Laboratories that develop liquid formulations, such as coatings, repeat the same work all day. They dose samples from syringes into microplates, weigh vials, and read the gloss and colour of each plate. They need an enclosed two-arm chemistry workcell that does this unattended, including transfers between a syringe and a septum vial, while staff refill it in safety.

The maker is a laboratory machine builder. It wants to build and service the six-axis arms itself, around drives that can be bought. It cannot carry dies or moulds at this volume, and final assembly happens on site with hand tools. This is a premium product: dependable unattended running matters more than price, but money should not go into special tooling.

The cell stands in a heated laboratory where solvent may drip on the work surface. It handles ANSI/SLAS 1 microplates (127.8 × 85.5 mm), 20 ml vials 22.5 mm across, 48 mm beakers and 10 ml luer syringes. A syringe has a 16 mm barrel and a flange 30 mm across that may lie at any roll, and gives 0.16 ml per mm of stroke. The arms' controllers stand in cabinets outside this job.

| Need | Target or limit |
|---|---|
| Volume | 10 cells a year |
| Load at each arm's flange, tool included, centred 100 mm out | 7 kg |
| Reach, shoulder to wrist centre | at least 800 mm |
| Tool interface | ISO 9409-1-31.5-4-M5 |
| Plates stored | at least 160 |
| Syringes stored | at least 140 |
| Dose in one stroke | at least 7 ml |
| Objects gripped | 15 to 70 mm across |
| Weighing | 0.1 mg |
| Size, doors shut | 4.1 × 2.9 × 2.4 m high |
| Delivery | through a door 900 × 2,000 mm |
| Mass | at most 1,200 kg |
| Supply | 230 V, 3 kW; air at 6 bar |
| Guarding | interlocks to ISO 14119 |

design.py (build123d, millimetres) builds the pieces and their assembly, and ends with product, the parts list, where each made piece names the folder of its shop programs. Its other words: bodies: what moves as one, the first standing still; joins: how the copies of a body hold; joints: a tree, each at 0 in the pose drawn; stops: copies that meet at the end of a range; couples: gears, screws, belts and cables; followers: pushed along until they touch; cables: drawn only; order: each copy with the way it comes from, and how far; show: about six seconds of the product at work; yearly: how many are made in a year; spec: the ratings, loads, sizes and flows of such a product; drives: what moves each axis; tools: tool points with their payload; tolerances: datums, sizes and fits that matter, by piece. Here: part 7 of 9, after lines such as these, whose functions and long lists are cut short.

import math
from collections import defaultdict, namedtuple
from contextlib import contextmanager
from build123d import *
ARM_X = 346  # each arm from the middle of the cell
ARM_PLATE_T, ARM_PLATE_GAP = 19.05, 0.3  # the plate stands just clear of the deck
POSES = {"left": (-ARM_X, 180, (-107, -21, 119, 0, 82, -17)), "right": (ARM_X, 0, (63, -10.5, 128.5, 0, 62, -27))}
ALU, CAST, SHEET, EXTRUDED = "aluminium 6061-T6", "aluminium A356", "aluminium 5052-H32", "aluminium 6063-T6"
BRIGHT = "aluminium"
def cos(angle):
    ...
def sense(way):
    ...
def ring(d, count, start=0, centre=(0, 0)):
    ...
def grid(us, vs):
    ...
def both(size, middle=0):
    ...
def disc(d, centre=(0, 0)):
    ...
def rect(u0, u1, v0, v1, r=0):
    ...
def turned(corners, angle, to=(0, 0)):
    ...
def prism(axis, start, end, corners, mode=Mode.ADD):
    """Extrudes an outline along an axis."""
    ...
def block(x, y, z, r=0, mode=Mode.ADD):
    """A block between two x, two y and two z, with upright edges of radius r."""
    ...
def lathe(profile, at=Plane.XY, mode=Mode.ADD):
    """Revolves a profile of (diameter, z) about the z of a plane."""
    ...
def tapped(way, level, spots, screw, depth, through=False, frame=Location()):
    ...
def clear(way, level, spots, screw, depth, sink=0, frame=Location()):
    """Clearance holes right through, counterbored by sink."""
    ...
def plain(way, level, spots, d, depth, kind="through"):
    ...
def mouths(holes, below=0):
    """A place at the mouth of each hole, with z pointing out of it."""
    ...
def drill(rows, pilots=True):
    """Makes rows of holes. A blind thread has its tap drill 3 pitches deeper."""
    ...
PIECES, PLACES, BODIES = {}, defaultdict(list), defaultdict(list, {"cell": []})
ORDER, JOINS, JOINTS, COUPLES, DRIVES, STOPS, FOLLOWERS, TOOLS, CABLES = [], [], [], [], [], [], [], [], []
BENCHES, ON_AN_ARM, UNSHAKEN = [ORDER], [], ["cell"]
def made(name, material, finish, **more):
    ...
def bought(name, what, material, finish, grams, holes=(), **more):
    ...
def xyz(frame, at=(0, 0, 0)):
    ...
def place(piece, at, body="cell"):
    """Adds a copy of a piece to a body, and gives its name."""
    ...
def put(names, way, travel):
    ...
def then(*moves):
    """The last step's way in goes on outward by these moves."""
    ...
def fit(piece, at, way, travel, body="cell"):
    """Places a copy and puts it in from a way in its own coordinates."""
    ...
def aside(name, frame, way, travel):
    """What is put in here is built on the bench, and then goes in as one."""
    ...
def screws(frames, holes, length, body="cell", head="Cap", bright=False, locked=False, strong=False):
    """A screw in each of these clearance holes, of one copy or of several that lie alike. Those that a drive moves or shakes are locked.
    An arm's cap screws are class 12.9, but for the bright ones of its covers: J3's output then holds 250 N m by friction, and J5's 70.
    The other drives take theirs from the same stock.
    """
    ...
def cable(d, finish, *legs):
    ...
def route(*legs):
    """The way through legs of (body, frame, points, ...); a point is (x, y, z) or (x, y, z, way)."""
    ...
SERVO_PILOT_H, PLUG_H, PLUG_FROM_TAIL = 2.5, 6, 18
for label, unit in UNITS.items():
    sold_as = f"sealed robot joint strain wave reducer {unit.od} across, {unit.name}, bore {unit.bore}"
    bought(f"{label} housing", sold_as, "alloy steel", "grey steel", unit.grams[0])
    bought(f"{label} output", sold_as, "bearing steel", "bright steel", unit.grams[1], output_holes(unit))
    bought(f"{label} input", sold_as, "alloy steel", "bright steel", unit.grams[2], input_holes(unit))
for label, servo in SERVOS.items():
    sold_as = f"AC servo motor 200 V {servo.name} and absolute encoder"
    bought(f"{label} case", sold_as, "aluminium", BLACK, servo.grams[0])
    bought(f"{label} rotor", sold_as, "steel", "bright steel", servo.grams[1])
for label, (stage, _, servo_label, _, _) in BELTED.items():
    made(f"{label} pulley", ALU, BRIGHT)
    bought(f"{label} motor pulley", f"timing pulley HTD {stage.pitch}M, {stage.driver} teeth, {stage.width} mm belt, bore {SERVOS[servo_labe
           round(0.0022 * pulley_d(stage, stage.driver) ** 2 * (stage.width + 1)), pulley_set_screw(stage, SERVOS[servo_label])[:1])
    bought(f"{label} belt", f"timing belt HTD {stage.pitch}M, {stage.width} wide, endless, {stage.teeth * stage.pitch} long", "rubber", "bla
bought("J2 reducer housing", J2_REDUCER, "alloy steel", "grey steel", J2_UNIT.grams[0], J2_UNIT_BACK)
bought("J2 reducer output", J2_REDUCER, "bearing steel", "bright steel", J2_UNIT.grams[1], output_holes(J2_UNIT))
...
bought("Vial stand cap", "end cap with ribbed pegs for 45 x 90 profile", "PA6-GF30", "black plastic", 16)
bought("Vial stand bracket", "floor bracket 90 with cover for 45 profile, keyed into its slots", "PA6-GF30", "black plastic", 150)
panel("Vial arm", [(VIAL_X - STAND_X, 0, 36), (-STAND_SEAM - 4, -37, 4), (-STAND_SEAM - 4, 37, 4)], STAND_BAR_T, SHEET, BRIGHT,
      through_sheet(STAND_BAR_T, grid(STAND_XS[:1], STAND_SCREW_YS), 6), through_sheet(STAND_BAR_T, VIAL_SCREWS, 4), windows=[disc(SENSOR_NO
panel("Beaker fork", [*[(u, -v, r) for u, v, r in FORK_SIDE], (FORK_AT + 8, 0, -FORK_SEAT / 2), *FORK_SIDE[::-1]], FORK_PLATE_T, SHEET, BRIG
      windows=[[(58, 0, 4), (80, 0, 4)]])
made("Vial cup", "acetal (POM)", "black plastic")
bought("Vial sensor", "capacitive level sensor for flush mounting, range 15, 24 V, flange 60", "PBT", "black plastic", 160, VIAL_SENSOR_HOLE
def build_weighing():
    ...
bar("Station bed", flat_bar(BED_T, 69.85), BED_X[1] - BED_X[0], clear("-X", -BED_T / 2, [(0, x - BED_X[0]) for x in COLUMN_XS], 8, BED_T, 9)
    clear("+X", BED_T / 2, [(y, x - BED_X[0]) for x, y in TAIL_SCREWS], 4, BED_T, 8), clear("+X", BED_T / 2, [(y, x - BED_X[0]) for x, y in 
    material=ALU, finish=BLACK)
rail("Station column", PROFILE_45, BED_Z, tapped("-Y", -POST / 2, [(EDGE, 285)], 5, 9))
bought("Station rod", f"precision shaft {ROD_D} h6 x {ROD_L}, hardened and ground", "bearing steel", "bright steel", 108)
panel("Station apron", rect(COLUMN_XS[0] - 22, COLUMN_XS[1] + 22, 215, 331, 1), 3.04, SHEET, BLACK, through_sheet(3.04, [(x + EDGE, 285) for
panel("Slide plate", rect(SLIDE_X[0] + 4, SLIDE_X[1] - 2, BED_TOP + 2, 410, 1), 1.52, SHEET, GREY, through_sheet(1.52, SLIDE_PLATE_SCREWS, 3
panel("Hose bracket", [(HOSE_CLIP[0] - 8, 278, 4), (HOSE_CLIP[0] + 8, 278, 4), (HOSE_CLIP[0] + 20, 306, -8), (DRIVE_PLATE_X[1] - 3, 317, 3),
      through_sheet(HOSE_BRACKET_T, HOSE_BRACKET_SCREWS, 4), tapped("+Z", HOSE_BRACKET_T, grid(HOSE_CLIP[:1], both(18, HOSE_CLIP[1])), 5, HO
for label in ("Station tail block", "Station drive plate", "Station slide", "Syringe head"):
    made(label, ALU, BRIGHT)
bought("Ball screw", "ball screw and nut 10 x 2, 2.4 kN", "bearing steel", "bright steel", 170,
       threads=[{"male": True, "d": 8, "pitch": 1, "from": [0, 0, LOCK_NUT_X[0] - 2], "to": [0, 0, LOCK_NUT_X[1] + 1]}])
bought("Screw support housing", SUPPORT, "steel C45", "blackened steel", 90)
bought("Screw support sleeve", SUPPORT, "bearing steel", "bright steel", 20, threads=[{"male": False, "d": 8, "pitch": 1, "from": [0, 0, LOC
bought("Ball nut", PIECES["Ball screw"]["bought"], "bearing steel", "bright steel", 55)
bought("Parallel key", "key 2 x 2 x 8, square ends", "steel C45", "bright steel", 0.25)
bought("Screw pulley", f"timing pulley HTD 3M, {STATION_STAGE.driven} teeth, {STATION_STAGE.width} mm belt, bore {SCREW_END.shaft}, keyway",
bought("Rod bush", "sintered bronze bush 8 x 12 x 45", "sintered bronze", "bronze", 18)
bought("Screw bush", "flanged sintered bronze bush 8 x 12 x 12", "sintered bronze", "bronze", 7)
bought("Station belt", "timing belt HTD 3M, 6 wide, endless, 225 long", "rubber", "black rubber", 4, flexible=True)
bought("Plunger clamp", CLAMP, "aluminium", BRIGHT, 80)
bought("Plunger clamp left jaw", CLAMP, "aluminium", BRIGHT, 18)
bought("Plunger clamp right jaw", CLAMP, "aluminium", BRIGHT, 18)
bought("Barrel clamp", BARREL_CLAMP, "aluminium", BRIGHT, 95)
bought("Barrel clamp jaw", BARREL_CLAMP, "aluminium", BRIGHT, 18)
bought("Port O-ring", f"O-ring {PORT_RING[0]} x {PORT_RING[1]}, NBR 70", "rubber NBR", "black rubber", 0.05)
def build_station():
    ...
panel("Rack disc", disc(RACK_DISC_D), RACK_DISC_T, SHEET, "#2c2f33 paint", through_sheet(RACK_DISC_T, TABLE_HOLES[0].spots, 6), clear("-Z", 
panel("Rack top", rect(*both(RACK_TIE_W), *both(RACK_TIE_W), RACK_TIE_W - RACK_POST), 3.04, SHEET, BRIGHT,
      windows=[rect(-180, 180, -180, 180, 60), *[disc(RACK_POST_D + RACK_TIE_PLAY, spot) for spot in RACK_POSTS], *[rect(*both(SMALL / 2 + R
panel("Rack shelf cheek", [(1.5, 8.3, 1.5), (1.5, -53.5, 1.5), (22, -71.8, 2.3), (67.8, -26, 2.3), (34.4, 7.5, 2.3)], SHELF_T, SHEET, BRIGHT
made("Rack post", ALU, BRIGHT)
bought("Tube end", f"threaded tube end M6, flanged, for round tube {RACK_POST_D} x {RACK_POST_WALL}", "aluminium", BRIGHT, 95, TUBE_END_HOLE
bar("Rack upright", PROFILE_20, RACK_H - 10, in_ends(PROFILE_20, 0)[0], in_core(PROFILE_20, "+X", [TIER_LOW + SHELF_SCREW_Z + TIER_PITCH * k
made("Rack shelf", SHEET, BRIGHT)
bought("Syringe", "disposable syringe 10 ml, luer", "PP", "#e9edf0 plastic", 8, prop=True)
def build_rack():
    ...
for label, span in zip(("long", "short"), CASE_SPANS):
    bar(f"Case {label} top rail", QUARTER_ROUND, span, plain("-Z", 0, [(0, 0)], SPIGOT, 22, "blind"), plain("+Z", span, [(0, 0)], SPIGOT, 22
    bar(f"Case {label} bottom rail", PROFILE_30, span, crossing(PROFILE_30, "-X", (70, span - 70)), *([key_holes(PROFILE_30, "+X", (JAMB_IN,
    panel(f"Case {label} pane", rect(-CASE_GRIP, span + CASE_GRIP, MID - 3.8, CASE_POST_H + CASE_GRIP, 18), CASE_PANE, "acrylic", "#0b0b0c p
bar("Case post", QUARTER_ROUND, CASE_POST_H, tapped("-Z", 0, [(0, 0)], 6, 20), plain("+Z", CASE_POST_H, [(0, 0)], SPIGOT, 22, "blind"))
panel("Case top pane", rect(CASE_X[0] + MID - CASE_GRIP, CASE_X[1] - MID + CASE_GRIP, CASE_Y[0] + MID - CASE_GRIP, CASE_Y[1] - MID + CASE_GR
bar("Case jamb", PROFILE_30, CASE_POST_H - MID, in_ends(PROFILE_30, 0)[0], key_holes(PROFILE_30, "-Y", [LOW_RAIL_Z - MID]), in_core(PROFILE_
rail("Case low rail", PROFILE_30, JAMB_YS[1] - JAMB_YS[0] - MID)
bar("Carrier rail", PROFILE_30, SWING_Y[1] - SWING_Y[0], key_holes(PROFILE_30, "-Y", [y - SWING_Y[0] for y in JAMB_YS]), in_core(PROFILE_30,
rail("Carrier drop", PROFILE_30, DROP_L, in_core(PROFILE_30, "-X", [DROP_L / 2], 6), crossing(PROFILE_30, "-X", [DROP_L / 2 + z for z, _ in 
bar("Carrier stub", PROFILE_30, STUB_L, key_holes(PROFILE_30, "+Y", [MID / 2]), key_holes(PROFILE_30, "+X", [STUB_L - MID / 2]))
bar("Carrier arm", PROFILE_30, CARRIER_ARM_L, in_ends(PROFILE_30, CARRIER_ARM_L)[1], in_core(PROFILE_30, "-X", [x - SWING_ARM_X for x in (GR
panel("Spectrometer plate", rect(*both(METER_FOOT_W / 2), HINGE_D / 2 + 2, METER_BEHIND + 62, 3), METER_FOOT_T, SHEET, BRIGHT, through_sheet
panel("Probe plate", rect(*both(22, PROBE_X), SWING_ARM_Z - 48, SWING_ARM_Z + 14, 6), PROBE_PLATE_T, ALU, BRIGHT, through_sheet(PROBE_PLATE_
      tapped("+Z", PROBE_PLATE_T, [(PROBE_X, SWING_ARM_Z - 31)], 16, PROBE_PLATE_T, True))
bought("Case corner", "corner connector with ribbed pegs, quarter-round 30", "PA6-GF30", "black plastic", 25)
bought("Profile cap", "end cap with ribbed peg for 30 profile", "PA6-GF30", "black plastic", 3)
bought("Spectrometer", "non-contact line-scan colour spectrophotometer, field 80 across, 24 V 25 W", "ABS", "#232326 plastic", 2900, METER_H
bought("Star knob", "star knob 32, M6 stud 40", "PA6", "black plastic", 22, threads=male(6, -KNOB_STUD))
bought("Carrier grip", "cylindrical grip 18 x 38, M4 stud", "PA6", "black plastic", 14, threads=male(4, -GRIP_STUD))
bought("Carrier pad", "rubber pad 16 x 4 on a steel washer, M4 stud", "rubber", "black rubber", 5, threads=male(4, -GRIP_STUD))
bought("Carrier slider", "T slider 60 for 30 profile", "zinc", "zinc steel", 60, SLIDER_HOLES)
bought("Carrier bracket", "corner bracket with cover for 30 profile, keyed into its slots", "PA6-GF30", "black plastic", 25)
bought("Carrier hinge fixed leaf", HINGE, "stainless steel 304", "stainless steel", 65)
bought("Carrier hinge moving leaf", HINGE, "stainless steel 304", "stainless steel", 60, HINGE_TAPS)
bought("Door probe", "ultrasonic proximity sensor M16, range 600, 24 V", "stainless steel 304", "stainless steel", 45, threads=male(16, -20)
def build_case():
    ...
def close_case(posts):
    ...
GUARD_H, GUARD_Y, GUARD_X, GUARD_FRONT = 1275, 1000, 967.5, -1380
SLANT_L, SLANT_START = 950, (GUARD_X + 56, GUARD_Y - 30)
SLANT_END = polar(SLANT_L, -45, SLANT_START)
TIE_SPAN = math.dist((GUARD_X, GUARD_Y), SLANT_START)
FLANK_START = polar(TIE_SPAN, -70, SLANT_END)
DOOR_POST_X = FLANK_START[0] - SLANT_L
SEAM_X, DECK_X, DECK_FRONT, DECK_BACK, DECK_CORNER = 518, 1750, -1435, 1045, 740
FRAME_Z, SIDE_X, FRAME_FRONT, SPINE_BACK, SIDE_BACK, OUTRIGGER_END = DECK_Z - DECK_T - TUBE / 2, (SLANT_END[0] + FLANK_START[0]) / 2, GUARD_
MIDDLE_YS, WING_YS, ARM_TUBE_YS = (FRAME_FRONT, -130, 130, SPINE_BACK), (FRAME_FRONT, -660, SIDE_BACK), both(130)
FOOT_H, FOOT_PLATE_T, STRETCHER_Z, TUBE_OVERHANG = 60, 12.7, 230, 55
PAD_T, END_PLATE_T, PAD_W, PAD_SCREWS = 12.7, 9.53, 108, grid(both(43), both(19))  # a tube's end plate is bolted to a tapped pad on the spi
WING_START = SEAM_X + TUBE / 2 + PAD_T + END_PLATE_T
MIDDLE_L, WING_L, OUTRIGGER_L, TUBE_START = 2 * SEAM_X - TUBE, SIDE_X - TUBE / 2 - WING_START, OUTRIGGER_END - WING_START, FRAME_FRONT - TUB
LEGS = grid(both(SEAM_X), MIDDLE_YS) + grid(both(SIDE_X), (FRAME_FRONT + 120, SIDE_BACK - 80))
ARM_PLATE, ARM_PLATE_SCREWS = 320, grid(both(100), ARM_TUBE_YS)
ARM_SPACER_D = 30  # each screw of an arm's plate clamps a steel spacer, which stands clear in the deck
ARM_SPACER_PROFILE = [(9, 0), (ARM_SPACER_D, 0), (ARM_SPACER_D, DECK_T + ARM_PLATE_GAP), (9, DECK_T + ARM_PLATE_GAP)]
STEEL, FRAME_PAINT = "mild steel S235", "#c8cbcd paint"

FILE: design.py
def up_the_tube(way, spots, screw, wall=TUBE_WALL):
    """Holes in a tube's top wall, with a wider one for head and key in its bottom wall."""
    holes = clear(way, sense(way) * TUBE / 2, spots, screw, TUBE, TUBE - wall)
    return holes._replace(d=max(holes.d, 5.5))


def up_through_frame(spots):
    """Screws from inside the frame's tubes, through the deck, into the guard's posts."""
    DECK_CLEAR[8] += spots
    screws(Pos(0, 0, FRAME_Z), up_the_tube("-Z", spots, 8), 35, strong=True)


def tube(name, length, *holes, wall=TUBE_WALL):
    return bar(name, TUBES[wall], length, *holes, material=STEEL, finish=FRAME_PAINT)


CONTROL_BOX, CONTROL_BOX_FLOOR, CONTROL_BOX_LID = (600, 400, 200), 5, 4.76
FRAME_EARTH_X, AIR_VALVES_X, BEARER_X, BOX_Y, BOX_FEET_YS = -340, 400, 220, FRAME_FRONT + 180, both(130)  # the bearers pass between the screws of the box's units
CONTROL_BOX_FEET = clear("+Z", CONTROL_BOX_FLOOR, grid(both(BEARER_X), BOX_FEET_YS), 5, CONTROL_BOX_FLOOR)
CONTROL_FEET = clear("+Z", 3, grid((0,), both(70)), 4, 3)
BEARER_START = FRAME_FRONT + TUBE / 2
tube("Frame spine", SPINE_BACK + TUBE_OVERHANG - TUBE_START, up_the_tube("+Y", grid(both(16), (250, 950, 1650, 2250)), 4))
tube("Frame side", SLANT_END[1] + 22 - TUBE_START, up_the_tube("+Y", grid((0,), (300, 850, 1400)), 4),
     up_the_tube("+Y", grid(both(FLANK_START[0] - SIDE_X), [y - TUBE_START for y in (GUARD_FRONT, FLANK_START[1], SLANT_END[1])]), 8))
tube("Frame arm tube", MIDDLE_L, up_the_tube("+X", [(0, MIDDLE_L / 2 + side * ARM_X + x) for side in both(1) for x in both(100)], 8, HEAVY_WALL), wall=HEAVY_WALL)
tube("Frame stretcher", MIDDLE_L, tapped("-X", -TUBE / 2, [(0, MIDDLE_L / 2 + x) for x in (FRAME_EARTH_X, *[AIR_VALVES_X + y for _, y in CONTROL_FEET.spots])], 4, HEAVY_WALL, True), wall=HEAVY_WALL)
tube("Frame bearer", ARM_TUBE_YS[0] - TUBE / 2 - BEARER_START, tapped("-Y", -BEARER / 2, [(0, BOX_Y + y - BEARER_START) for y in BOX_FEET_YS], 5, BEARER_WALL, True), wall=BEARER_WALL)
tube("Frame middle tube", MIDDLE_L)
tube("Frame wing tube", WING_L, up_the_tube("+X", [(0, DOOR_POST_X - WING_START)], 8))
tube("Frame outrigger", OUTRIGGER_L, up_the_tube("+X", grid(both(GUARD_Y - SPINE_BACK), [x - WING_START for x in (GUARD_X, SLANT_START[0])]), 8))
tube("Frame leg", FRAME_Z - TUBE / 2 - FOOT_H - FOOT_PLATE_T, plain("-X", -TUBE / 2, [(0, 60)], 4, TUBE_WALL))  # vent
panel("Foot plate", rect(-38, 38, -38, 38, 4), FOOT_PLATE_T, STEEL, FRAME_PAINT, tapped("+Z", FOOT_PLATE_T, [(0, 0)], 16, FOOT_PLATE_T, True))
panel("Frame pad", rect(*both(PAD_W / 2), *both(TUBE / 2), 4), PAD_T, STEEL, FRAME_PAINT, tapped("+Z", PAD_T, PAD_SCREWS, 8, PAD_T, True))
panel("Frame end plate", PANELS["Frame pad"].corners, END_PLATE_T, STEEL, FRAME_PAINT, through_sheet(END_PLATE_T, PAD_SCREWS, 8))
panel("Arm plate", rect(*both(ARM_PLATE / 2), *both(ARM_PLATE / 2), 10), ARM_PLATE_T, STEEL, FRAME_PAINT, tapped("+Z", ARM_PLATE_T, FOOT_SCREWS.spots + ARM_PLATE_SCREWS, 8, ARM_PLATE_T, True),
      plain("+Z", ARM_PLATE_T, FOOT_PINS, FOOT_PIN_D, FOOT_PIN_H, "reamed"))
bought("Foot pin", "locating pin 8 x 24, shank m6, tapered head f7", "alloy steel", "bright steel", 9)
made("Arm spacer", "steel C45", "blackened steel")
bought("Cell foot", "machine foot M16, 80 across, 1000 kg", "steel", "zinc steel", 420, threads=male(16, 60, 30))

PIECES["Foot lock nut"], FOOT_NUT_H = {"bought": "ISO4032 M16", "finish": "zinc steel"}, 14.8
COLLAR_H, COLLAR_AT = 35, (305, -672)
COLLAR_PROFILE = [(COLLAR_BORE - 4, -DECK_T), (COLLAR_BORE - 1, -DECK_T), (COLLAR_BORE - 0.3, 0.5 - DECK_T), (COLLAR_BORE - 0.3, 0), (55, 0), (55, COLLAR_H - 5), (59, COLLAR_H - 3), (59, COLLAR_H - 1), (57, COLLAR_H),
                  (COLLAR_BORE - 2, COLLAR_H), (COLLAR_BORE - 4, COLLAR_H - 1)]
made("Deck collar", "acetal (POM)", "black plastic")
# The arms' machine cables go down between the bases, through a hole that passes their hoods. Two half plates then close round them, and each passes an arm's air line
MACHINE_CABLE, ENTRY_D, ENTRY_PITCH, ENTRY_HALF, ENTRY_T, ENTRY_AIR_X = 14, 90, 20, 62, 6.35, 22
ENTRY_NOTCHES = [corner for k in (1.5, 0.5, -0.5, -1.5) for y, r in [(k * ENTRY_PITCH, MACHINE_CABLE / 2 + 0.2)] for corner in ((1.1, y + r + 1, 1), (0, y, -r), (1.1, y - r - 1, 1))]
panel("Cable entry half", [(1.1, 1 - ENTRY_HALF, 1), (ENTRY_HALF - 8, 8 - ENTRY_HALF, 8), (ENTRY_HALF - 8, ENTRY_HALF - 8, 8), (1.1, ENTRY_HALF - 1, 1), *ENTRY_NOTCHES], ENTRY_T, "acetal (POM)", "black plastic",
      through_sheet(ENTRY_T, grid((ENTRY_HALF / 2,), both(ENTRY_HALF - 10)), 5), plain("+Z", ENTRY_T, [(ENTRY_AIR_X, 0)], 4.4, ENTRY_T))


def make_foot_pin():
    shank, head = FOOT_PIN_D + 0.01, FOOT_PIN_D - 0.02
    with BuildPart() as pin:
        lathe([(0, -FOOT_PIN_H), (shank, -FOOT_PIN_H), (shank, 0), (head, 0), (head, FOOT_PIN_H - 4), (head - 3, FOOT_PIN_H), (0, FOOT_PIN_H)])
    return pin.part


def make_arm_spacer():
    with BuildPart() as spacer:
        lathe(ARM_SPACER_PROFILE)
    return spacer.part


def make_cell_foot():
    with BuildPart() as foot:
        lathe([(0, 0), (80, 0), (80, 8), (30, 20), (16, 20), (16, 90), (0, 90)])
        prism("Z", 20, 30, [(*p, 0) for p in ring(27.7, 6)])
    return foot.part


def make_foot_lock_nut():
    with BuildPart() as nut:
        prism("Z", 0, FOOT_NUT_H, [(*p, 0) for p in ring(24 / cos(30), 6)])
        Hole(8)
    return nut.part


def make_deck_collar():
    with BuildPart() as collar:
        lathe(COLLAR_PROFILE)
    return collar.part


def build_frame():
    """Gives the places of the screws that hold the deck down."""
    def weld(name, at, way, others):
        JOINS.extend([piece, other, "weld"] for piece in [fit(name, at, way, 90)] for other in others)
        return f"{name}-{len(PLACES[name])}"

    def lengthwise(x):
        return Pos(x, TUBE_START, FRAME_Z) * ALONG_Y

    def beam_on_legs(name, x):
        for spot in [spot for spot in LEGS if spot[0] == x]:
            with aside(f"leg {len(legs) + 1}", Location(), "+Z", 30):
                plate = fit("Foot plate", Pos(*spot, FOOT_H), "+Z", 30)
                legs[spot] = weld("Frame leg", Pos(*spot, FOOT_H + FOOT_PLATE_T), "+Z", [plate])
        return weld(name, lengthwise(x), "-Y", [leg for spot, leg in legs.items() if spot[0] == x])

    def outward(side, y, x):
        """A place on the axis of a wing's tube, with z pointing away from the middle."""
        return Pos(side * x, y, FRAME_Z) * Rot(0, 0, 90 - 90 * side) * ALONG_X

    def plate_at(side, y, x):
        return outward(side, y, x) * Rot(0, 0, 90)

    legs = {}
    beams = {x: beam_on_legs("Frame spine", x) for x in both(SEAM_X)}
    stretchers = []
    for y in MIDDLE_YS:
        at = Pos(-MIDDLE_L / 2, y, 0)
        stretchers.append(weld("Frame stretcher" if y == FRAME_FRONT else "Frame middle tube", at * Pos(0, 0, STRETCHER_Z) * ALONG_X, "-X", [legs[x, y] for x in both(SEAM_X)]))
        weld("Frame arm tube" if y in ARM_TUBE_YS else "Frame middle tube", at * Pos(0, 0, FRAME_Z) * ALONG_X, "-X", [beams[x] for x in both(SEAM_X)])
    for x in both(BEARER_X):
        weld("Frame bearer", Pos(x, BEARER_START, STRETCHER_Z + (TUBE - BEARER) / 2) * ALONG_Y, "-Y", stretchers[:2])
    for side, y in grid(both(1), (*WING_YS, SPINE_BACK)):
        weld("Frame pad", plate_at(side, y, SEAM_X + TUBE / 2), "+Z", [beams[side * SEAM_X]])
    for (side, label), (part, ys) in grid(((-1, "left"), (1, "right")), (("wing", WING_YS), ("outrigger", (SPINE_BACK,)))):
        plates = [plate_at(side, y, WING_START - END_PLATE_T) for y in ys]
        with aside(f"{label} {part}", plates[0], "+Z", 60):
            name, beam = ("Frame wing tube", [beam_on_legs("Frame side", side * SIDE_X)]) if part == "wing" else ("Frame outrigger", [])
            for y, plate in zip(ys, plates):
                weld("Frame end plate", plate, "-Z", [weld(name, outward(side, y, WING_START), "-X", beam)])
        screws(plates, PANELS["Frame end plate"].holes[0], 20)
    for k, spot in enumerate(LEGS):
        with aside(f"foot {k + 1}", Location(), "-Z", 45):
            fit("Cell foot", Pos(*spot), "+Z", 30)
            fit("Foot lock nut", Pos(*spot, FOOT_H - FOOT_NUT_H), "+Z", 50)
    for name in ("Middle deck", "Left deck", "Right deck"):
        fit(name, DECK * Pos(0, 0, -DECK_T), "+Z", 30)
    spots = []
    for name, x in (("Frame spine", SEAM_X), ("Frame side", SIDE_X)):
        frames = [lengthwise(at) for at in both(x)]
        screws(frames, BARS[name].holes[0], 10, locked=True)
        spots += [tuple(xyz(frame * at)[:2]) for frame in frames for at in mouths(BARS[name].holes[0])]
    for x in both(ARM_X):
        feet, plate = turned(ARM_PLATE_SCREWS, 0, (x, 0)), DECK * Pos(x, 0, ARM_PLATE_GAP)
        put([place("Arm spacer", DECK * Pos(*spot, -DECK_T)) for spot in feet], [0, 0, 1], 20)
        DECK_BORES.extend((spot, ARM_SPACER_D + 2) for spot in feet)
        host = fit("Arm plate", plate, "+Z", 30)
        JOINS.extend([fit("Foot pin", plate * at, "+Z", FOOT_PIN_H + 5), host, "press"] for at in mouths(PANELS["Arm plate"].holes[1]))
    ON_AN_ARM.append("plates")
    screws([Pos(-MIDDLE_L / 2, y, FRAME_Z) * ALONG_X for y in ARM_TUBE_YS], BARS["Frame arm tube"].holes[0], 35)
    ON_AN_ARM.clear()
    JOINS.append([fit("Deck collar", DECK * Pos(*COLLAR_AT), "+Z", 20), "Middle deck-1", "rests"])
    DECK_BORES.extend([(COLLAR_AT, COLLAR_BORE), ((0, 0), ENTRY_D)])
    for at in (DECK, DECK * Rot(0, 0, 180)):
        fit("Cable entry half", at, "+X", 20)
        down_into_deck(at, PANELS["Cable entry half"].holes[0], 16)
    return spots


def list_decks(held_at):
    """Three panels of compact laminate, with the holes of all that stands on them."""
    wing = [(SEAM_X + 0.5, DECK_FRONT, 0), (DECK_X, DECK_FRONT, 0), (DECK_X, DECK_BACK - DECK_CORNER, 0), (DECK_X - DECK_CORNER, DECK_BACK, 0), (SEAM_X + 0.5, DECK_BACK, 0)]
    outlines = {"Left deck": [(-x, y, 0) for x, y, _ in wing[::-1]], "Middle deck": rect(*both(SEAM_X - 0.5), DECK_FRONT, DECK_BACK), "Right deck": wing}
    for name, corners in outlines.items():
        low, high = min(c[0] for c in corners), max(c[0] for c in corners)
        rows = [tapped("-Z", 0, held_at, 4, 8), *[tapped("-Z", 0, spots, screw, DECK_T, True) for screw, spots in DECK_TAPPED.items()], *[clear("-Z", 0, spots, screw, DECK_T) for screw, spots in DECK_CLEAR.items()]]
        rows = [row._replace(spots=[spot for spot in row.spots if low < spot[0] < high]) for row in rows]
        panel(name, corners, DECK_T, "phenolic laminate", "#c9c9c6 plastic", *[row for row in rows if row.spots], windows=[disc(d, spot) for spot, d in DECK_BORES if low < spot[0] < high])


# ---------------------------------------------------------------- the guard: six walls that stand on the deck, four locked doors, and roof bars

GUARD_PANE = 9.53
GUARD_RAILS = (POST / 2, 978, GUARD_H - POST / 2)
WALLS = {"back": 2 * GUARD_X, "slant": SLANT_L, "flank": FLANK_START[1] - GUARD_FRONT}
ROOF_XS, ROOF_L = (-GUARD_X, -510, -10, 510, GUARD_X), GUARD_Y - GUARD_FRONT - POST
CAMERA_Y, CAMERA_D = 100, 118
CAMERA_HOLES = [tapped("+Z", 0, grid((0,), both(30)), 6, 14)]
STOP_Z, RESET_Z, STOP_HOLES = 400, 290, clear("+Z", 54, grid((0,), both(27)), 6, 54, 48)
SMOKED, LINTEL_L, SILL_L, SILL_SCREWS = "#2b2c2e plastic", 2 * FLANK_START[0] - POST, 2 * DOOR_POST_X - POST, (-650, -200, 0, 200, 650)
SIDE_DOOR = door("Guard side door", SLANT_L - POST / 2 + 10, (POST, GUARD_RAILS[1] - POST / 2), 600, 90, SMOKED)
FRONT_DOOR = door("Guard front door", DOOR_POST_X - 2, (POST, GUARD_H - POST), 875, 180, "clear")
FRONT_LOCK_X = DOOR_POST_X - FRONT_DOOR.width + LOCK_IN
SILL_COVER_L = round(SILL_L / 2 - FRONT_LOCK_X - 52)
JOINING_ZS, CLIP_ZS, CLIP_AT, CORNER_CONDUIT = (GUARD_RAILS[1], GUARD_RAILS[1] + 44), (653, 885), (14, 43.5), 22
CLIP_HOLES = clear("+Z", 5, grid((0,), both(18)), 5, 5)
POST_KEYS, SIDE_LOCK = key_holes(PROFILE_45, "-X", GUARD_RAILS), [SIDE_DOOR.width - LOCK_IN + x for x in LOCK_SCREWS]


def for_buttons(*heights):
    return in_core(PROFILE_45, "+Y", [at + z for at in heights for _, z in STOP_HOLES.spots])


rail("Guard post", GUARD_PROFILE, GUARD_H, POST_KEYS, for_hinges(SIDE_DOOR))
rail("Guard back post", GUARD_PROFILE, GUARD_H, POST_KEYS, right_through(PROFILE_45, "+Y", GUARD_RAILS[2:]), for_buttons(STOP_Z),
     in_core(PROFILE_45, "-Y", [*JOINING_ZS, *[at + z for at in CLIP_ZS for _, z in CLIP_HOLES.spots]], 5))
bar("Guard front post", GUARD_PROFILE, GUARD_H, in_ends(PROFILE_45, 0)[0], POST_KEYS, key_holes(PROFILE_45, "-Y", GUARD_RAILS), for_buttons(STOP_Z, RESET_Z))
rail("Guard door post", GUARD_PROFILE, GUARD_H - POST, key_holes(PROFILE_45, "-X", GUARD_RAILS[:2]), for_hinges(FRONT_DOOR))
rail("Guard jamb", GUARD_PROFILE, GUARD_RAILS[1] - GUARD_RAILS[0] - POST, for_hinges(SIDE_DOOR, POST))
rail("Guard slant rail", GUARD_PROFILE, SLANT_L - POST, in_core(PROFILE_45, "+X", [x - POST / 2 for x in SIDE_LOCK]))
rail("Guard flank rail", GUARD_PROFILE, WALLS["flank"] - POST, key_holes(PROFILE_45, "+X", [SLANT_L - POST / 2]), in_core(PROFILE_45, "+X", [SLANT_L - x - POST / 2 for x in SIDE_LOCK]))
rail("Guard back rail", GUARD_PROFILE, WALLS["back"] - POST, key_holes(PROFILE_45, "+X", [GUARD_X - POST / 2]), in_core(PROFILE_45, "-Y", [GUARD_X - POST / 2], 5))
rail("Guard top rail", GUARD_PROFILE, WALLS["back"] - POST, key_holes(PROFILE_45, "-X", [GUARD_X - POST / 2]), right_through(PROFILE_45, "+Y", [x + GUARD_X - POST / 2 for x in ROOF_XS[1:4]]))
rail("Guard mullion", GUARD_PROFILE, GUARD_RAILS[2] - GUARD_RAILS[1] - POST, in_core(PROFILE_45, "-Y", [JOINING_ZS[1] - GUARD_RAILS[1] - POST / 2], 5))
rail("Roof bar", GUARD_PROFILE, ROOF_L, crossing(PROFILE_45, "-Y", both(30, CAMERA_Y - GUARD_FRONT - POST / 2)))
rail("Guard lintel", GUARD_PROFILE, LINTEL_L, key_holes(PROFILE_45, "-X", both(DOOR_POST_X, LINTEL_L / 2)), right_through(PROFILE_45, "-Y", [LINTEL_L / 2 + x for x in ROOF_XS]),
     in_core(PROFILE_45, "+X", [at + x for at in both(FRONT_LOCK_X, LINTEL_L / 2) for x in LOCK_SCREWS]))
bar("Guard sill", GUARD_PROFILE, SILL_L, crossing(PROFILE_45, "-X", [SILL_L / 2 + x for x in SILL_SCREWS]), in_core(PROFILE_45, "-X", [at + x for at in both(FRONT_LOCK_X, SILL_L / 2) for x in LOCK_SCREWS]))


def guard_pane(name, span, level, finish):
    grip = PROFILE_45.depth - PANE_PLAY
    panel(name, rect(-grip, span - POST + grip, GUARD_RAILS[level] + POST / 2 - PROFILE_45.depth, GUARD_RAILS[level + 1] - POST / 2 + grip, 3), GUARD_PANE, "PC", finish)


guard_pane("Guard back lower pane", WALLS["back"], 0, "#070707 plastic")
guard_pane("Guard back upper pane", GUARD_X, 1, SMOKED)
guard_pane("Guard short lower pane", WALLS["flank"] - SLANT_L, 0, "clear")
for level, label in enumerate(("lower", "upper")):
    guard_pane(f"Guard slant {label} pane", SLANT_L, level, SMOKED)
    guard_pane(f"Guard flank {label} pane", WALLS["flank"], level, "clear")
    PIECES[f"Guard front {label} pane"] = {**PIECES[f"Guard slant {label} pane"], "finish": "clear"}
panel("Guard tie", [(0, 0, 18), (TIE_SPAN, 0, 18)], 4.76, SHEET, BRIGHT, through_sheet(4.76, [(0, 0), (TIE_SPAN, 0)], 8))
panel("Guard joining plate", rect(*both(POST / 2), JOINING_ZS[0] - POST / 2, JOINING_ZS[1] + 16, 1), 4.76, SHEET, BRIGHT, through_sheet(4.76, grid((0,), JOINING_ZS), 5))
bought("Conduit clip", f"stand-off clip for conduit {CORNER_CONDUIT}", "PA6", "black plastic", 12)
bought("Sill cover", f"snap-in cover strip for slot 10, cut {SILL_COVER_L} long", "PVC", "#d6281e plastic", 16, flexible=True)
bought("Camera", "pan and tilt network camera, 24 V 8 W", "ABS", "white plastic", 600, CAMERA_HOLES)
bought("Stop button", "mushroom emergency stop in its box, 2 NC, 24 V", "PC", "#d6281e plastic", 180)
bought("Reset button", "lit push button in its box, 1 NO, 24 V", "PC", "#2b6fd0 plastic", 160)


def make_camera():
    """It hangs from z = 0."""
    r = CAMERA_D / 2
    with BuildPart() as camera:
        lathe([(0, 0), (CAMERA_D, 0), (CAMERA_D, -34), (CAMERA_D - 16, -42), (0, -42)])
        for x in ((-r, 14 - r), (r - 14, r)):  # yoke
            prism("X", *x, [(0, -20, 18), (0, -80, 26)])
        with Locations((0, 0, -80)):
            Sphere(r - 11)
        lathe([(0, 40), (34, 40), (44, r), (0, r)], Plane((0, 0, -80), z_dir=(0.3, -1, -0.6)), Mode.SUBTRACT)  # lens
        drill(CAMERA_HOLES, pilots=False)
    return camera.part


def make_conduit_clip():
    with BuildPart() as clip:
        block(both(10), both(26), (0, 5), 3)
        prism("Y", *both(7), [(0, 7, 4), (*CLIP_AT, 5)])
        prism("Y", *both(7), disc(CORNER_CONDUIT + 8, CLIP_AT))
        prism("Y", *both(7), disc(CORNER_CONDUIT, CLIP_AT), Mode.SUBTRACT)
        drill([CLIP_HOLES])
    return clip.part


def make_sill_cover():
    """Along z, with x down into the sill's top slot."""
    top, half, lip = -POST / 2, PROFILE_45.slot / 2 - 0.05, PROFILE_45.lip
    side = [(top + 1.2, half - 1), (top + lip + 2, half - 1), (top + lip + 2, half - 0.3), (top + lip, half + 0.5), (top + lip, half), (top, half), (top, half + 1), (top - 0.8, half + 0.5)]
    with BuildPart() as cover_strip:
        prism("Z", 0, SILL_COVER_L, [(x, y, 0) for x, y in side] + [(x, -y, 0) for x, y in side[::-1]])
    return cover_strip.part


def make_button_box(head):
    with BuildPart() as button:
        block(both(34), both(36), (0, 54), 6)
        lathe([(0, 54), (28, 54), (28, 72), (head, 74), (head, 82), (head - 10, 88), (0, 88)])
        drill([STOP_HOLES])
    return button.part


def glaze(pane, bay, under, way, travel):
    """A pane slides into the slots of a bay, and stands on the rail under it."""
    JOINS.append([fit(pane, bay * on("Y", GUARD_PANE / 2, (POST / 2, 0)), way, travel), under, "rests"])


def fit_out_back_wall():
    """Joining plates and conduit clips, on its inner face."""
    inside = DECK * on("Y", GUARD_Y - POST / 2)
    for x in (0, *both(GUARD_X)):
        fit("Guard joining plate", inside * Pos(x, 0, 0), "+Z", 20)
        screws(inside * Pos(x, 0, 0), PANELS["Guard joining plate"].holes[0], 25, head="Button")
    for side, z in grid(both(1), CLIP_ZS):
        fit("Conduit clip", inside * Pos(side * GUARD_X, z, 0) * Rot(0, 0, 90 - 90 * side), "+Z", 20)
        screws(PLACES["Conduit clip"][-1], CLIP_HOLES, 25, head="Button")


def build_wall(name, label, frame, first, last, way, has_door=False):
    """The rails, the panes from their ends, and the two posts, which slide down over the heads of the rails' screws."""
    span, ends = WALLS[label], [frame, frame * Pos(WALLS[label], 0, 0) * Rot(0, 0, 180)]
    with aside(name, frame, way, 80):
        low, middle, _ = [butt("Guard top rail" if (label, k) == ("back", 2) else f"Guard {label} rail", frame * Pos(POST / 2, 0, z) * ALONG_X, "-Y", 60) for k, z in enumerate(GUARD_RAILS)]
        if label == "back":
            butt("Guard mullion", frame * Pos(GUARD_X, 0, GUARD_RAILS[1] + POST / 2), "+X", span / 2 + POST)
            glaze("Guard back upper pane", frame * Pos(GUARD_X, 0, 0), middle, "+X", span / 2 + POST)
        glaze(f"Guard {label} upper pane", frame, middle, "-X", span)
        if not has_door:
            glaze(f"Guard {label} lower pane", frame, low, "+X", span)
        elif label == "flank":
            butt("Guard jamb", frame * Pos(SLANT_L, 0, POST), "+X", span)
            glaze("Guard short lower pane", frame * Pos(SLANT_L, 0, 0), low, "+X", span)
        put([place(post, at) for post, at in zip((first, last), ends)], [0, 0, 1], GUARD_H + 10)
        if label == "back":
            fit_out_back_wall()
    up_through_frame([tuple(xyz(at)[:2]) for at in ends])


def build_front():
    """The lintel with its two door posts and the fixed bays comes down between the flanks' front posts."""
    front = DECK * Pos(0, GUARD_FRONT, 0)
    bays = [front * Rot(0, 0, turn) * Pos(DOOR_POST_X, 0, 0) for turn in (0, 180)]
    with aside("front wall", DECK, "+Z", GUARD_H + 10):
        butt("Guard lintel", front * Pos(-LINTEL_L / 2, 0, GUARD_RAILS[2]) * ALONG_X, "-Y", 60)
        for bay in bays:
            butt("Guard door post", bay, "+X", SLANT_L + POST, ["+Z"])
            rails = [butt("Guard slant rail", bay * Pos(POST / 2, 0, z) * ALONG_X, "+X", z + POST) for z in GUARD_RAILS[1::-1]]
            for label, under in zip(("upper", "lower"), rails):
                glaze(f"Guard front {label} pane", bay, under, "+X", SLANT_L)
    up_through_frame([tuple(xyz(bay)[:2]) for bay in bays])
    sill = front * Pos(-SILL_L / 2, 0, POST / 2) * ALONG_X
    threshold = fit("Guard sill", sill, "-Y", 60)
    down_into_deck(sill, BARS["Guard sill"].holes[0], 40)
    then((0, 0, 20), (0, -100, 0))
    for start in (0.5, SILL_L - 0.5 - SILL_COVER_L):  # on each side of the locks
        JOINS.append([fit("Sill cover", sill * Pos(0, 0, start), "-X", 10), threshold, "snap"])
        then((0, -100, 0))


def build_guard():
    build_wall("back wall", "back", DECK * Pos(-GUARD_X, GUARD_Y, 0), "Guard back post", "Guard back post", "+Z")
    walls = {}
    for side, label in ((-1, "left"), (1, "right")):
        slant, flank, outward = (side * SLANT_START[0], SLANT_START[1]), (side * FLANK_START[0], FLANK_START[1]), "-Y" if side < 0 else "+Y"
        walls[label] = DECK * Pos(*slant) * Rot(0, 0, side * 45 - 90), DECK * Pos(*flank) * Rot(0, 0, -90)
        build_wall(f"{label} slant wall", "slant", walls[label][0], "Guard post", "Guard post", "+Z", side < 0)
        build_wall(f"{label} flank wall", "flank", walls[label][1], "Guard post", "Guard front post", outward, side < 0)
    build_front()
    bars = [DECK * Pos(x, GUARD_FRONT + POST / 2, GUARD_RAILS[2]) * ALONG_Y for x in ROOF_XS]
    put([place("Roof bar", at) for at in bars], [0, 0, 1], 60)
    for way, level in (("-Z", -POST), ("+Z", ROOF_L + POST)):
        screws(bars, clear(way, level, [(0, 0)], 8, POST), 60, head="Button")
    for side, ((x0, y0), (x1, y1)) in grid(both(1), (((GUARD_X, GUARD_Y), SLANT_START), (SLANT_END, FLANK_START))):
        at = DECK * Pos(side * x0, y0, GUARD_H) * Rot(0, 0, math.degrees(math.atan2(y1 - y0, side * (x1 - x0))))
        fit("Guard tie", at, "+Z", 20)
        screws(at, PANELS["Guard tie"].holes[0], 20, head="Button")
    fit("Camera", DECK * Pos(ROOF_XS[2], CAMERA_Y, GUARD_H - POST), "-Z", 20)
    screws(bars[2], BARS["Roof bar"].holes[2], 45)
    hang_door("rack door", SIDE_DOOR, walls["left"][0])
    hang_door("flank door", SIDE_DOOR, walls["left"][1] * Pos(SLANT_L, 0, 0), -1)
    for hand, label in ((1, "left"), (-1, "right")):
        hang_door(f"{label} front door", FRONT_DOOR, DECK * Pos(-hand * DOOR_POST_X, GUARD_FRONT, 0), hand, FRONT_DOOR.swing)
    left, right = [DECK * Pos(side * FLANK_START[0], GUARD_FRONT, 0) * Rot(0, 0, side * 90) for side in both(1)]
    for piece, post, z in (("Stop button", left, STOP_Z), ("Stop button", right, STOP_Z), ("Reset button", right, RESET_Z), ("Stop button", DECK * Pos(-GUARD_X, GUARD_Y, 0) * Rot(0, 0, 180), STOP_Z)):
        fit(piece, post * on("Y", -POST / 2, (0, z)), "+Z", 20)
        screws(PLACES[piece][-1], STOP_HOLES, 35)


# ---------------------------------------------------------------- the control box, at the front of the frame
# Each cable enters by a grommet in the lid, and the units are reached through the front cover. They stand in a row: x, width, height, grams, what it is.

CONTROLS = {"Mains switch": (-250, 60, 90, 450, "main switch with 16 A circuit breaker, 30 mA residual current trip and earth terminal, 230 V"),
            "Safety relay": (-188, 45, 110, 520, "safety relay with monitored reset, delayed unlocking and two contactors, 24 V coil, 16 A"),
            "Power supply": (-113, 85, 125, 1500, "rail power supply 230 V to 24 V 480 W, 20 A, fused"),
            "Shuttle driver": (-38, 45, 160, 800, "servo driver 200 V 100 W, 3.2 A peak, with brake output"),
            "Station driver": (17, 45, 160, 800, "servo driver 200 V 100 W, 3.2 A peak, with brake output"),
            "Stepper driver": (85, 70, 130, 900, "five-axis closed-loop stepper driver 24 V, 3 A each, with brake output"),
            "Cell computer": (170, 80, 130, 1100, "rail computer with network switch, inputs, and valve outputs with a supply terminal of their own, 24 V 30 W")}
CONTROL_BOX_AT = Pos(0, BOX_Y, STRETCHER_Z + TUBE / 2)
# The air valves stand outside the box, beside it, so that neither exhaust nor drips reach its terminals.
AIR_VALVES, AIR_VALVES_AT = (56, 110), Pos(AIR_VALVES_X, FRAME_FRONT, STRETCHER_Z + TUBE / 2) * Rot(0, 0, 90)
SHUT_OFF_AT, SHUT_OFF_D, SHUT_OFF_H, PADLOCK_D = (-25, 60), 32, 24, 8  # the knob of the shut-off valve, on the front
bought("Air valves", "lockable shut-off and exhaust valve, filter regulator 6 bar with pressure switch, and a manifold of four 3/2 and two 5/2 solenoid valves, spring return, 24 V 12 W; "
       "two of the 3/2 are normally open, each with a 5 bar regulator and a pressure switch", "PC-ABS V0", "#5a5e63 plastic", 600)
ISOLATOR_AT, ISOLATOR_BODY, ISOLATOR_HOLES = (-190, 100), (48, 55), clear("+Z", 5, grid(both(30), both(30)), 4, 5)
bought("Isolator", "lockable panel isolator, 2 poles, 25 A, 230 V, with shrouded terminals", "PC", "#d6281e plastic", 190)
CONTROL_LID_SCREWS = clear("+Z", CONTROL_BOX_LID, grid(both(CONTROL_BOX[0] / 2 - 8), both(CONTROL_BOX[1] / 2 - 8)), 4, CONTROL_BOX_LID)._replace(d=5.5)  # wide, for the box's tolerances
CONTROL_RIM, CONTROL_OPENING = 6, rect(*both(265), 22, 172, 6)
CONTROL_COVER_SCREWS = through_sheet(CONTROL_BOX_LID, grid(both(275), (30, 164)), 4)._replace(d=5.5)
BOX_EARTH, LID_EARTH, COVER_EARTH, LUG_T = (-200, -90), (-220, -150), (200, 100), 1
CONTROL_BOX_HOLES = [CONTROL_BOX_FEET, tapped("+Z", CONTROL_BOX_FLOOR, [(x, y) for x, *_ in CONTROLS.values() for _, y in CONTROL_FEET.spots], 4, CONTROL_BOX_FLOOR, True), tapped("+Z", CONTROL_BOX[2], CONTROL_LID_SCREWS.spots, 4, 10),
                     tapped("-Y", -CONTROL_BOX[1] / 2, CONTROL_COVER_SCREWS.spots, 4, CONTROL_RIM, True), tapped("+Z", CONTROL_BOX_FLOOR, [BOX_EARTH], 4, CONTROL_BOX_FLOOR, True)]
bought("Control box", "steel control box 600 x 400 x 200 with mounting plate, front opening and vents", "steel", FRAME_PAINT, 12000, CONTROL_BOX_HOLES)
panel("Control box cover", rect(*both(285), 12, 182, 4), CONTROL_BOX_LID, SHEET, FRAME_PAINT, CONTROL_COVER_SCREWS,
      tapped("+Z", CONTROL_BOX_LID, [COVER_EARTH, *turned(ISOLATOR_HOLES.spots, 0, ISOLATOR_AT)], 4, CONTROL_BOX_LID, True), windows=[rect(*[end for at in ISOLATOR_AT for end in both(ISOLATOR_BODY[0] / 2 + 0.5, at)], 4)])
bought("Earth lug", "ring terminal M4 for 2.5 mm2, toothed to bite through paint", "tinned copper", "tin", 0.6)
GROMMET_BORES, GROMMET_WALL, GROMMETS, LUGS = (5, 7, 10, 14, 22), 3, [], []
for label, (_, _, _, grams, sold_as) in CONTROLS.items():
    bought(label, sold_as, "PC-ABS V0", "#5a5e63 plastic", grams)


def make_control_box():
    (w, d, h), wall = CONTROL_BOX, 1.5
    with BuildPart() as box:
        block(both(w / 2), both(d / 2), (0, h), 4)
        block(both(w / 2 - wall), both(d / 2 - wall), (CONTROL_BOX_FLOOR, h), 2.5, Mode.SUBTRACT)
        for x, y in CONTROL_LID_SCREWS.spots:
            block(both(7.5, x), both(7.5, y), (h - 15, h), 3)
        block(both(w / 2 - 10), (-d / 2, CONTROL_RIM - d / 2), (CONTROL_BOX_FLOOR, h - 15))
        prism("Y", -d / 2, CONTROL_RIM - d / 2, CONTROL_OPENING, Mode.SUBTRACT)
        for z in range(60, 160, 16):  # vents
            block(both(w / 2), both(90), (z, z + 5), mode=Mode.SUBTRACT)
        drill(CONTROL_BOX_HOLES, pilots=False)
    return box.part


def make_control_unit(width, height):
    with BuildPart() as unit:
        block(both(width / 2), both(78), (0, 3))
        block(both(width / 2), both(60), (3, height - 10), 2)
        block(both(width / 2 - 6), both(52), (height - 10, height))  # plug-in terminals
        drill([CONTROL_FEET])
    return unit.part


def make_air_valves():
    face, (y, z) = -AIR_VALVES[0] / 2, SHUT_OFF_AT
    with BuildPart() as valves:
        add(make_control_unit(*AIR_VALVES))
        prism("X", face, face - 8, disc(SHUT_OFF_D, SHUT_OFF_AT))
        block((face - SHUT_OFF_H, face), both(3, y), both(14, z))  # its grip is drawn fast
        prism("Y", *both(3, y), disc(PADLOCK_D, (face - SHUT_OFF_H + PADLOCK_D, z)), Mode.SUBTRACT)
    return valves.part


def make_isolator():
    side, depth = ISOLATOR_BODY
    with BuildPart() as isolator:
        block(both(side / 2), both(side / 2), (-depth, 0), 4)
        block(both(36), both(36), (0, 5), 4)
        prism("Z", 5, 17, disc(54))
        block(both(6), both(26), (17, 34), 4)  # its grip is drawn fast
        drill([ISOLATOR_HOLES])
    return isolator.part


def make_earth_lug():
    with BuildPart() as lug:
        prism("Z", 0, LUG_T, [(0, 0, 4.2), (9, 0, 2)])
        Hole(2.15)
        prism("X", 7, 15, disc(4.4, (0, 2.4)))  # barrel
    return lug.part


def make_cable_grommet(bore):
    """Its flange lies on z = 0, and its lip snaps in under the lid."""
    neck, under = bore + 2 * GROMMET_WALL - 0.05, -CONTROL_BOX_LID
    with BuildPart() as grommet:
        lathe([(bore, under - 4), (neck - 2, under - 4), (neck + 1.4, under - 0.5), (neck + 1.4, under), (neck, under), (neck, 0), (neck + 5, 0), (neck + 5, 3), (bore + 3, 9), (bore, 9)])
    return grommet.part


def earth_stud(at):
    """A lug under a screw that does nothing else."""
    fit("Earth lug", at, "+Z", 10)
    screws(at, through_sheet(LUG_T, [(0, 0)], 4), 6)
    LUGS.append(at)


def build_controls():
    with aside("control box", CONTROL_BOX_AT, "-Y", 500):
        fit("Control box", CONTROL_BOX_AT, "+Z", 30)
        units = [CONTROL_BOX_AT * Pos(x, 0, CONTROL_BOX_FLOOR) for x, *_ in CONTROLS.values()]
        put([place(label, at) for label, at in zip(CONTROLS, units)], [0, 0, 1], 220)
        screws(units, CONTROL_FEET, 8, head="Button")
        earth_stud(CONTROL_BOX_AT * Pos(*BOX_EARTH, CONTROL_BOX_FLOOR) * Rot(0, 0, 180))
    screws(CONTROL_BOX_AT, CONTROL_BOX_FEET, 10, head="Button")
    then((0, 0, CONTROL_BOX[2]), (0, -500, 0))
    earth_stud(CONTROL_BOX_AT * Pos(FRAME_EARTH_X, FRAME_FRONT - BOX_Y, 0) * Rot(0, 0, 180))
    fit("Air valves", AIR_VALVES_AT, "-X", 100)
    screws(AIR_VALVES_AT, CONTROL_FEET, 8, head="Button")

def close_controls():
    """The lid, with a grommet for each cable, and the cover. Each has its own earth wire."""
    lid, cover = CONTROL_BOX_AT * Pos(0, 0, CONTROL_BOX[2]), CONTROL_BOX_AT * on("Y", -CONTROL_BOX[1] / 2)
    with aside("control box lid", lid, "+Z", 20):
        plate = fit("Control box lid", lid, "+Z", 20)
        earth_stud(lid * Pos(*LID_EARTH) * FLIP)
        for spot, bore in GROMMETS:
            bought(f"Cable grommet {bore}", f"snap-in cable grommet with strain relief, for cable to {bore}", "rubber", "black rubber", round(0.3 * bore))
            JOINS.append([fit(f"Cable grommet {bore}", lid * Pos(*spot, CONTROL_BOX_LID), "+Z", 15), plate, "snap"])
    screws(lid, CONTROL_LID_SCREWS, 12, head="Button", locked=True)
    with aside("control box cover", cover, "+Z", 70):
        fit("Control box cover", cover, "+Z", 20)
        fit("Isolator", cover * Pos(*ISOLATOR_AT, CONTROL_BOX_LID), "+Z", 70)
        screws(PLACES["Isolator"][0], ISOLATOR_HOLES, 10, head="Button")
        earth_stud(cover * Pos(*COVER_EARTH) * FLIP)
    screws(cover, CONTROL_COVER_SCREWS, 10, head="Button")
    panel("Control box lid", rect(*both(CONTROL_BOX[0] / 2), *both(CONTROL_BOX[1] / 2), 4), CONTROL_BOX_LID, SHEET, FRAME_PAINT, CONTROL_LID_SCREWS, tapped("+Z", CONTROL_BOX_LID, [LID_EARTH], 4, CONTROL_BOX_LID, True),
          windows=[disc(bore + 2 * GROMMET_WALL, spot) for spot, bore in GROMMETS])
    x, _, height, *_ = CONTROLS["Mains switch"]
    past_isolator = [(ISOLATOR_AT[0] + dx, -115, CONTROL_BOX_FLOOR + height + 20, "+X") for dx in (-20, 50)]
    for k, lug in enumerate([LUGS[0], *LUGS[2:]]):
        cable(EARTH_WIRE, EARTH, ("cell", CONTROL_BOX_AT, (x + 6 * k, -48, CONTROL_BOX_FLOOR + height, UP), (x + 6 * k, -95, CONTROL_BOX_FLOOR + height + 20, "-Y"), *past_isolator * (k == 2)),
              ("cell", lug, (40, 0, 14), (15, 0, 2.4, "-X")))


# ---------------------------------------------------------------- the whole cell

DECK_HELD_AT = build_frame()
build_controls()
for label in POSES:
    build_arm(label)
build_hotel()
build_dock()
CASE_POSTS = build_case()
build_shuttle()
close_case(CASE_POSTS)
build_portal()
build_weighing()
build_station()
build_rack()
build_guard()

# ---------------------------------------------------------------- cables

# Inside an arm a servo's cable is a sleeved bundle of thin-wall ETFE wires: four of 0.75 mm2 and six of 0.14. Outside it is a jacketed hybrid cable.
# The bundles are torsion-rated robot cable, for 450 degrees each way in 0.5 m: fine strands, laid loose in a PTFE wrap. They lie greased and untied round a polyurethane air tube,
# and are fitted without twist while J1 and J4 stand in the middle of their ranges
SERVO_CABLE, HYBRID_CABLE, SIGNAL_CABLE, AIR_LINE, BOARD_LEAD, RUBBER = 5, 9, 5, 4, 2.5, "black rubber"
TOOL_LEAD, EARTH_WIRE, EARTH = 4, 3.5, "#9cc22a plastic"
UP, DOWN = "+Z", "-Z"
RIB_D, RIB_PITCH = 4, 14
LOOM_SEATS = ring(2.18 * SERVO_CABLE, 3, 60) + ring(SERVO_CABLE + AIR_LINE, 3)


def loom(trunk, air, *branches):
    """Six cables round an air tube along a trunk; each leaves it after so many points, and goes on by its own legs. air: the tube's legs before and after the trunk."""
    spine, normal, frames = route(*trunk), Vector(0, 0, 1), []
    for _, at, way in spine:
        normal = (normal - Vector(way) * normal.dot(Vector(way))).normalized()
        frames.append(Plane(at, x_dir=normal, z_dir=way).location)
    for seat, (count, *tail) in zip(LOOM_SEATS, branches):
        cable(SERVO_CABLE, RUBBER, *[(body, frame, (*seat, 0, UP)) for (body, _, _), frame in zip(spine[:count], frames)], *tail)
    cable(AIR_LINE, "blue plastic", *air[0], *[(body, frame, (0, 0, 0, UP)) for (body, _, _), frame in zip(spine[1:], frames[1:])], *air[1])


def conduit(*legs, d=CONDUIT_D):
    """A spiral conduit: its hose, and the rib that winds round it between the clamps at its ends."""
    cable(d, "black plastic", *legs)
    spine, line = route(*legs)[1:-1], []
    for (body, a, u), (other, b, v) in zip(spine, spine[1:]):
        span = Edge.make_spline([Vector(a), Vector(b)], [Vector(u), Vector(v)])
        steps = round(4 * span.length / RIB_PITCH)
        line += [(body if 2 * k < steps else other, span @ (k / steps), span % (k / steps)) for k in range(steps)]
    turns, normal, r = [], Vector(0, 0, 1), d / 2 + 1
    for k, (body, at, way) in enumerate(line[1:]):
        normal = (normal - way * normal.dot(way)).normalized()
        turns.append((body, Plane(at, x_dir=normal, z_dir=way).location * Rot(0, 0, 90 * k), (r, 0, 0, (0, 2 * math.pi * r, RIB_PITCH))))
    cable(RIB_D, "#34363a plastic", *turns)


def servo_plug(body, rotor, servo):
    return body, SERVO_FLANGES[rotor], (servo.square / 2 + PLUG_H, 0, PLUG_FROM_TAIL - servo.length, "-X")
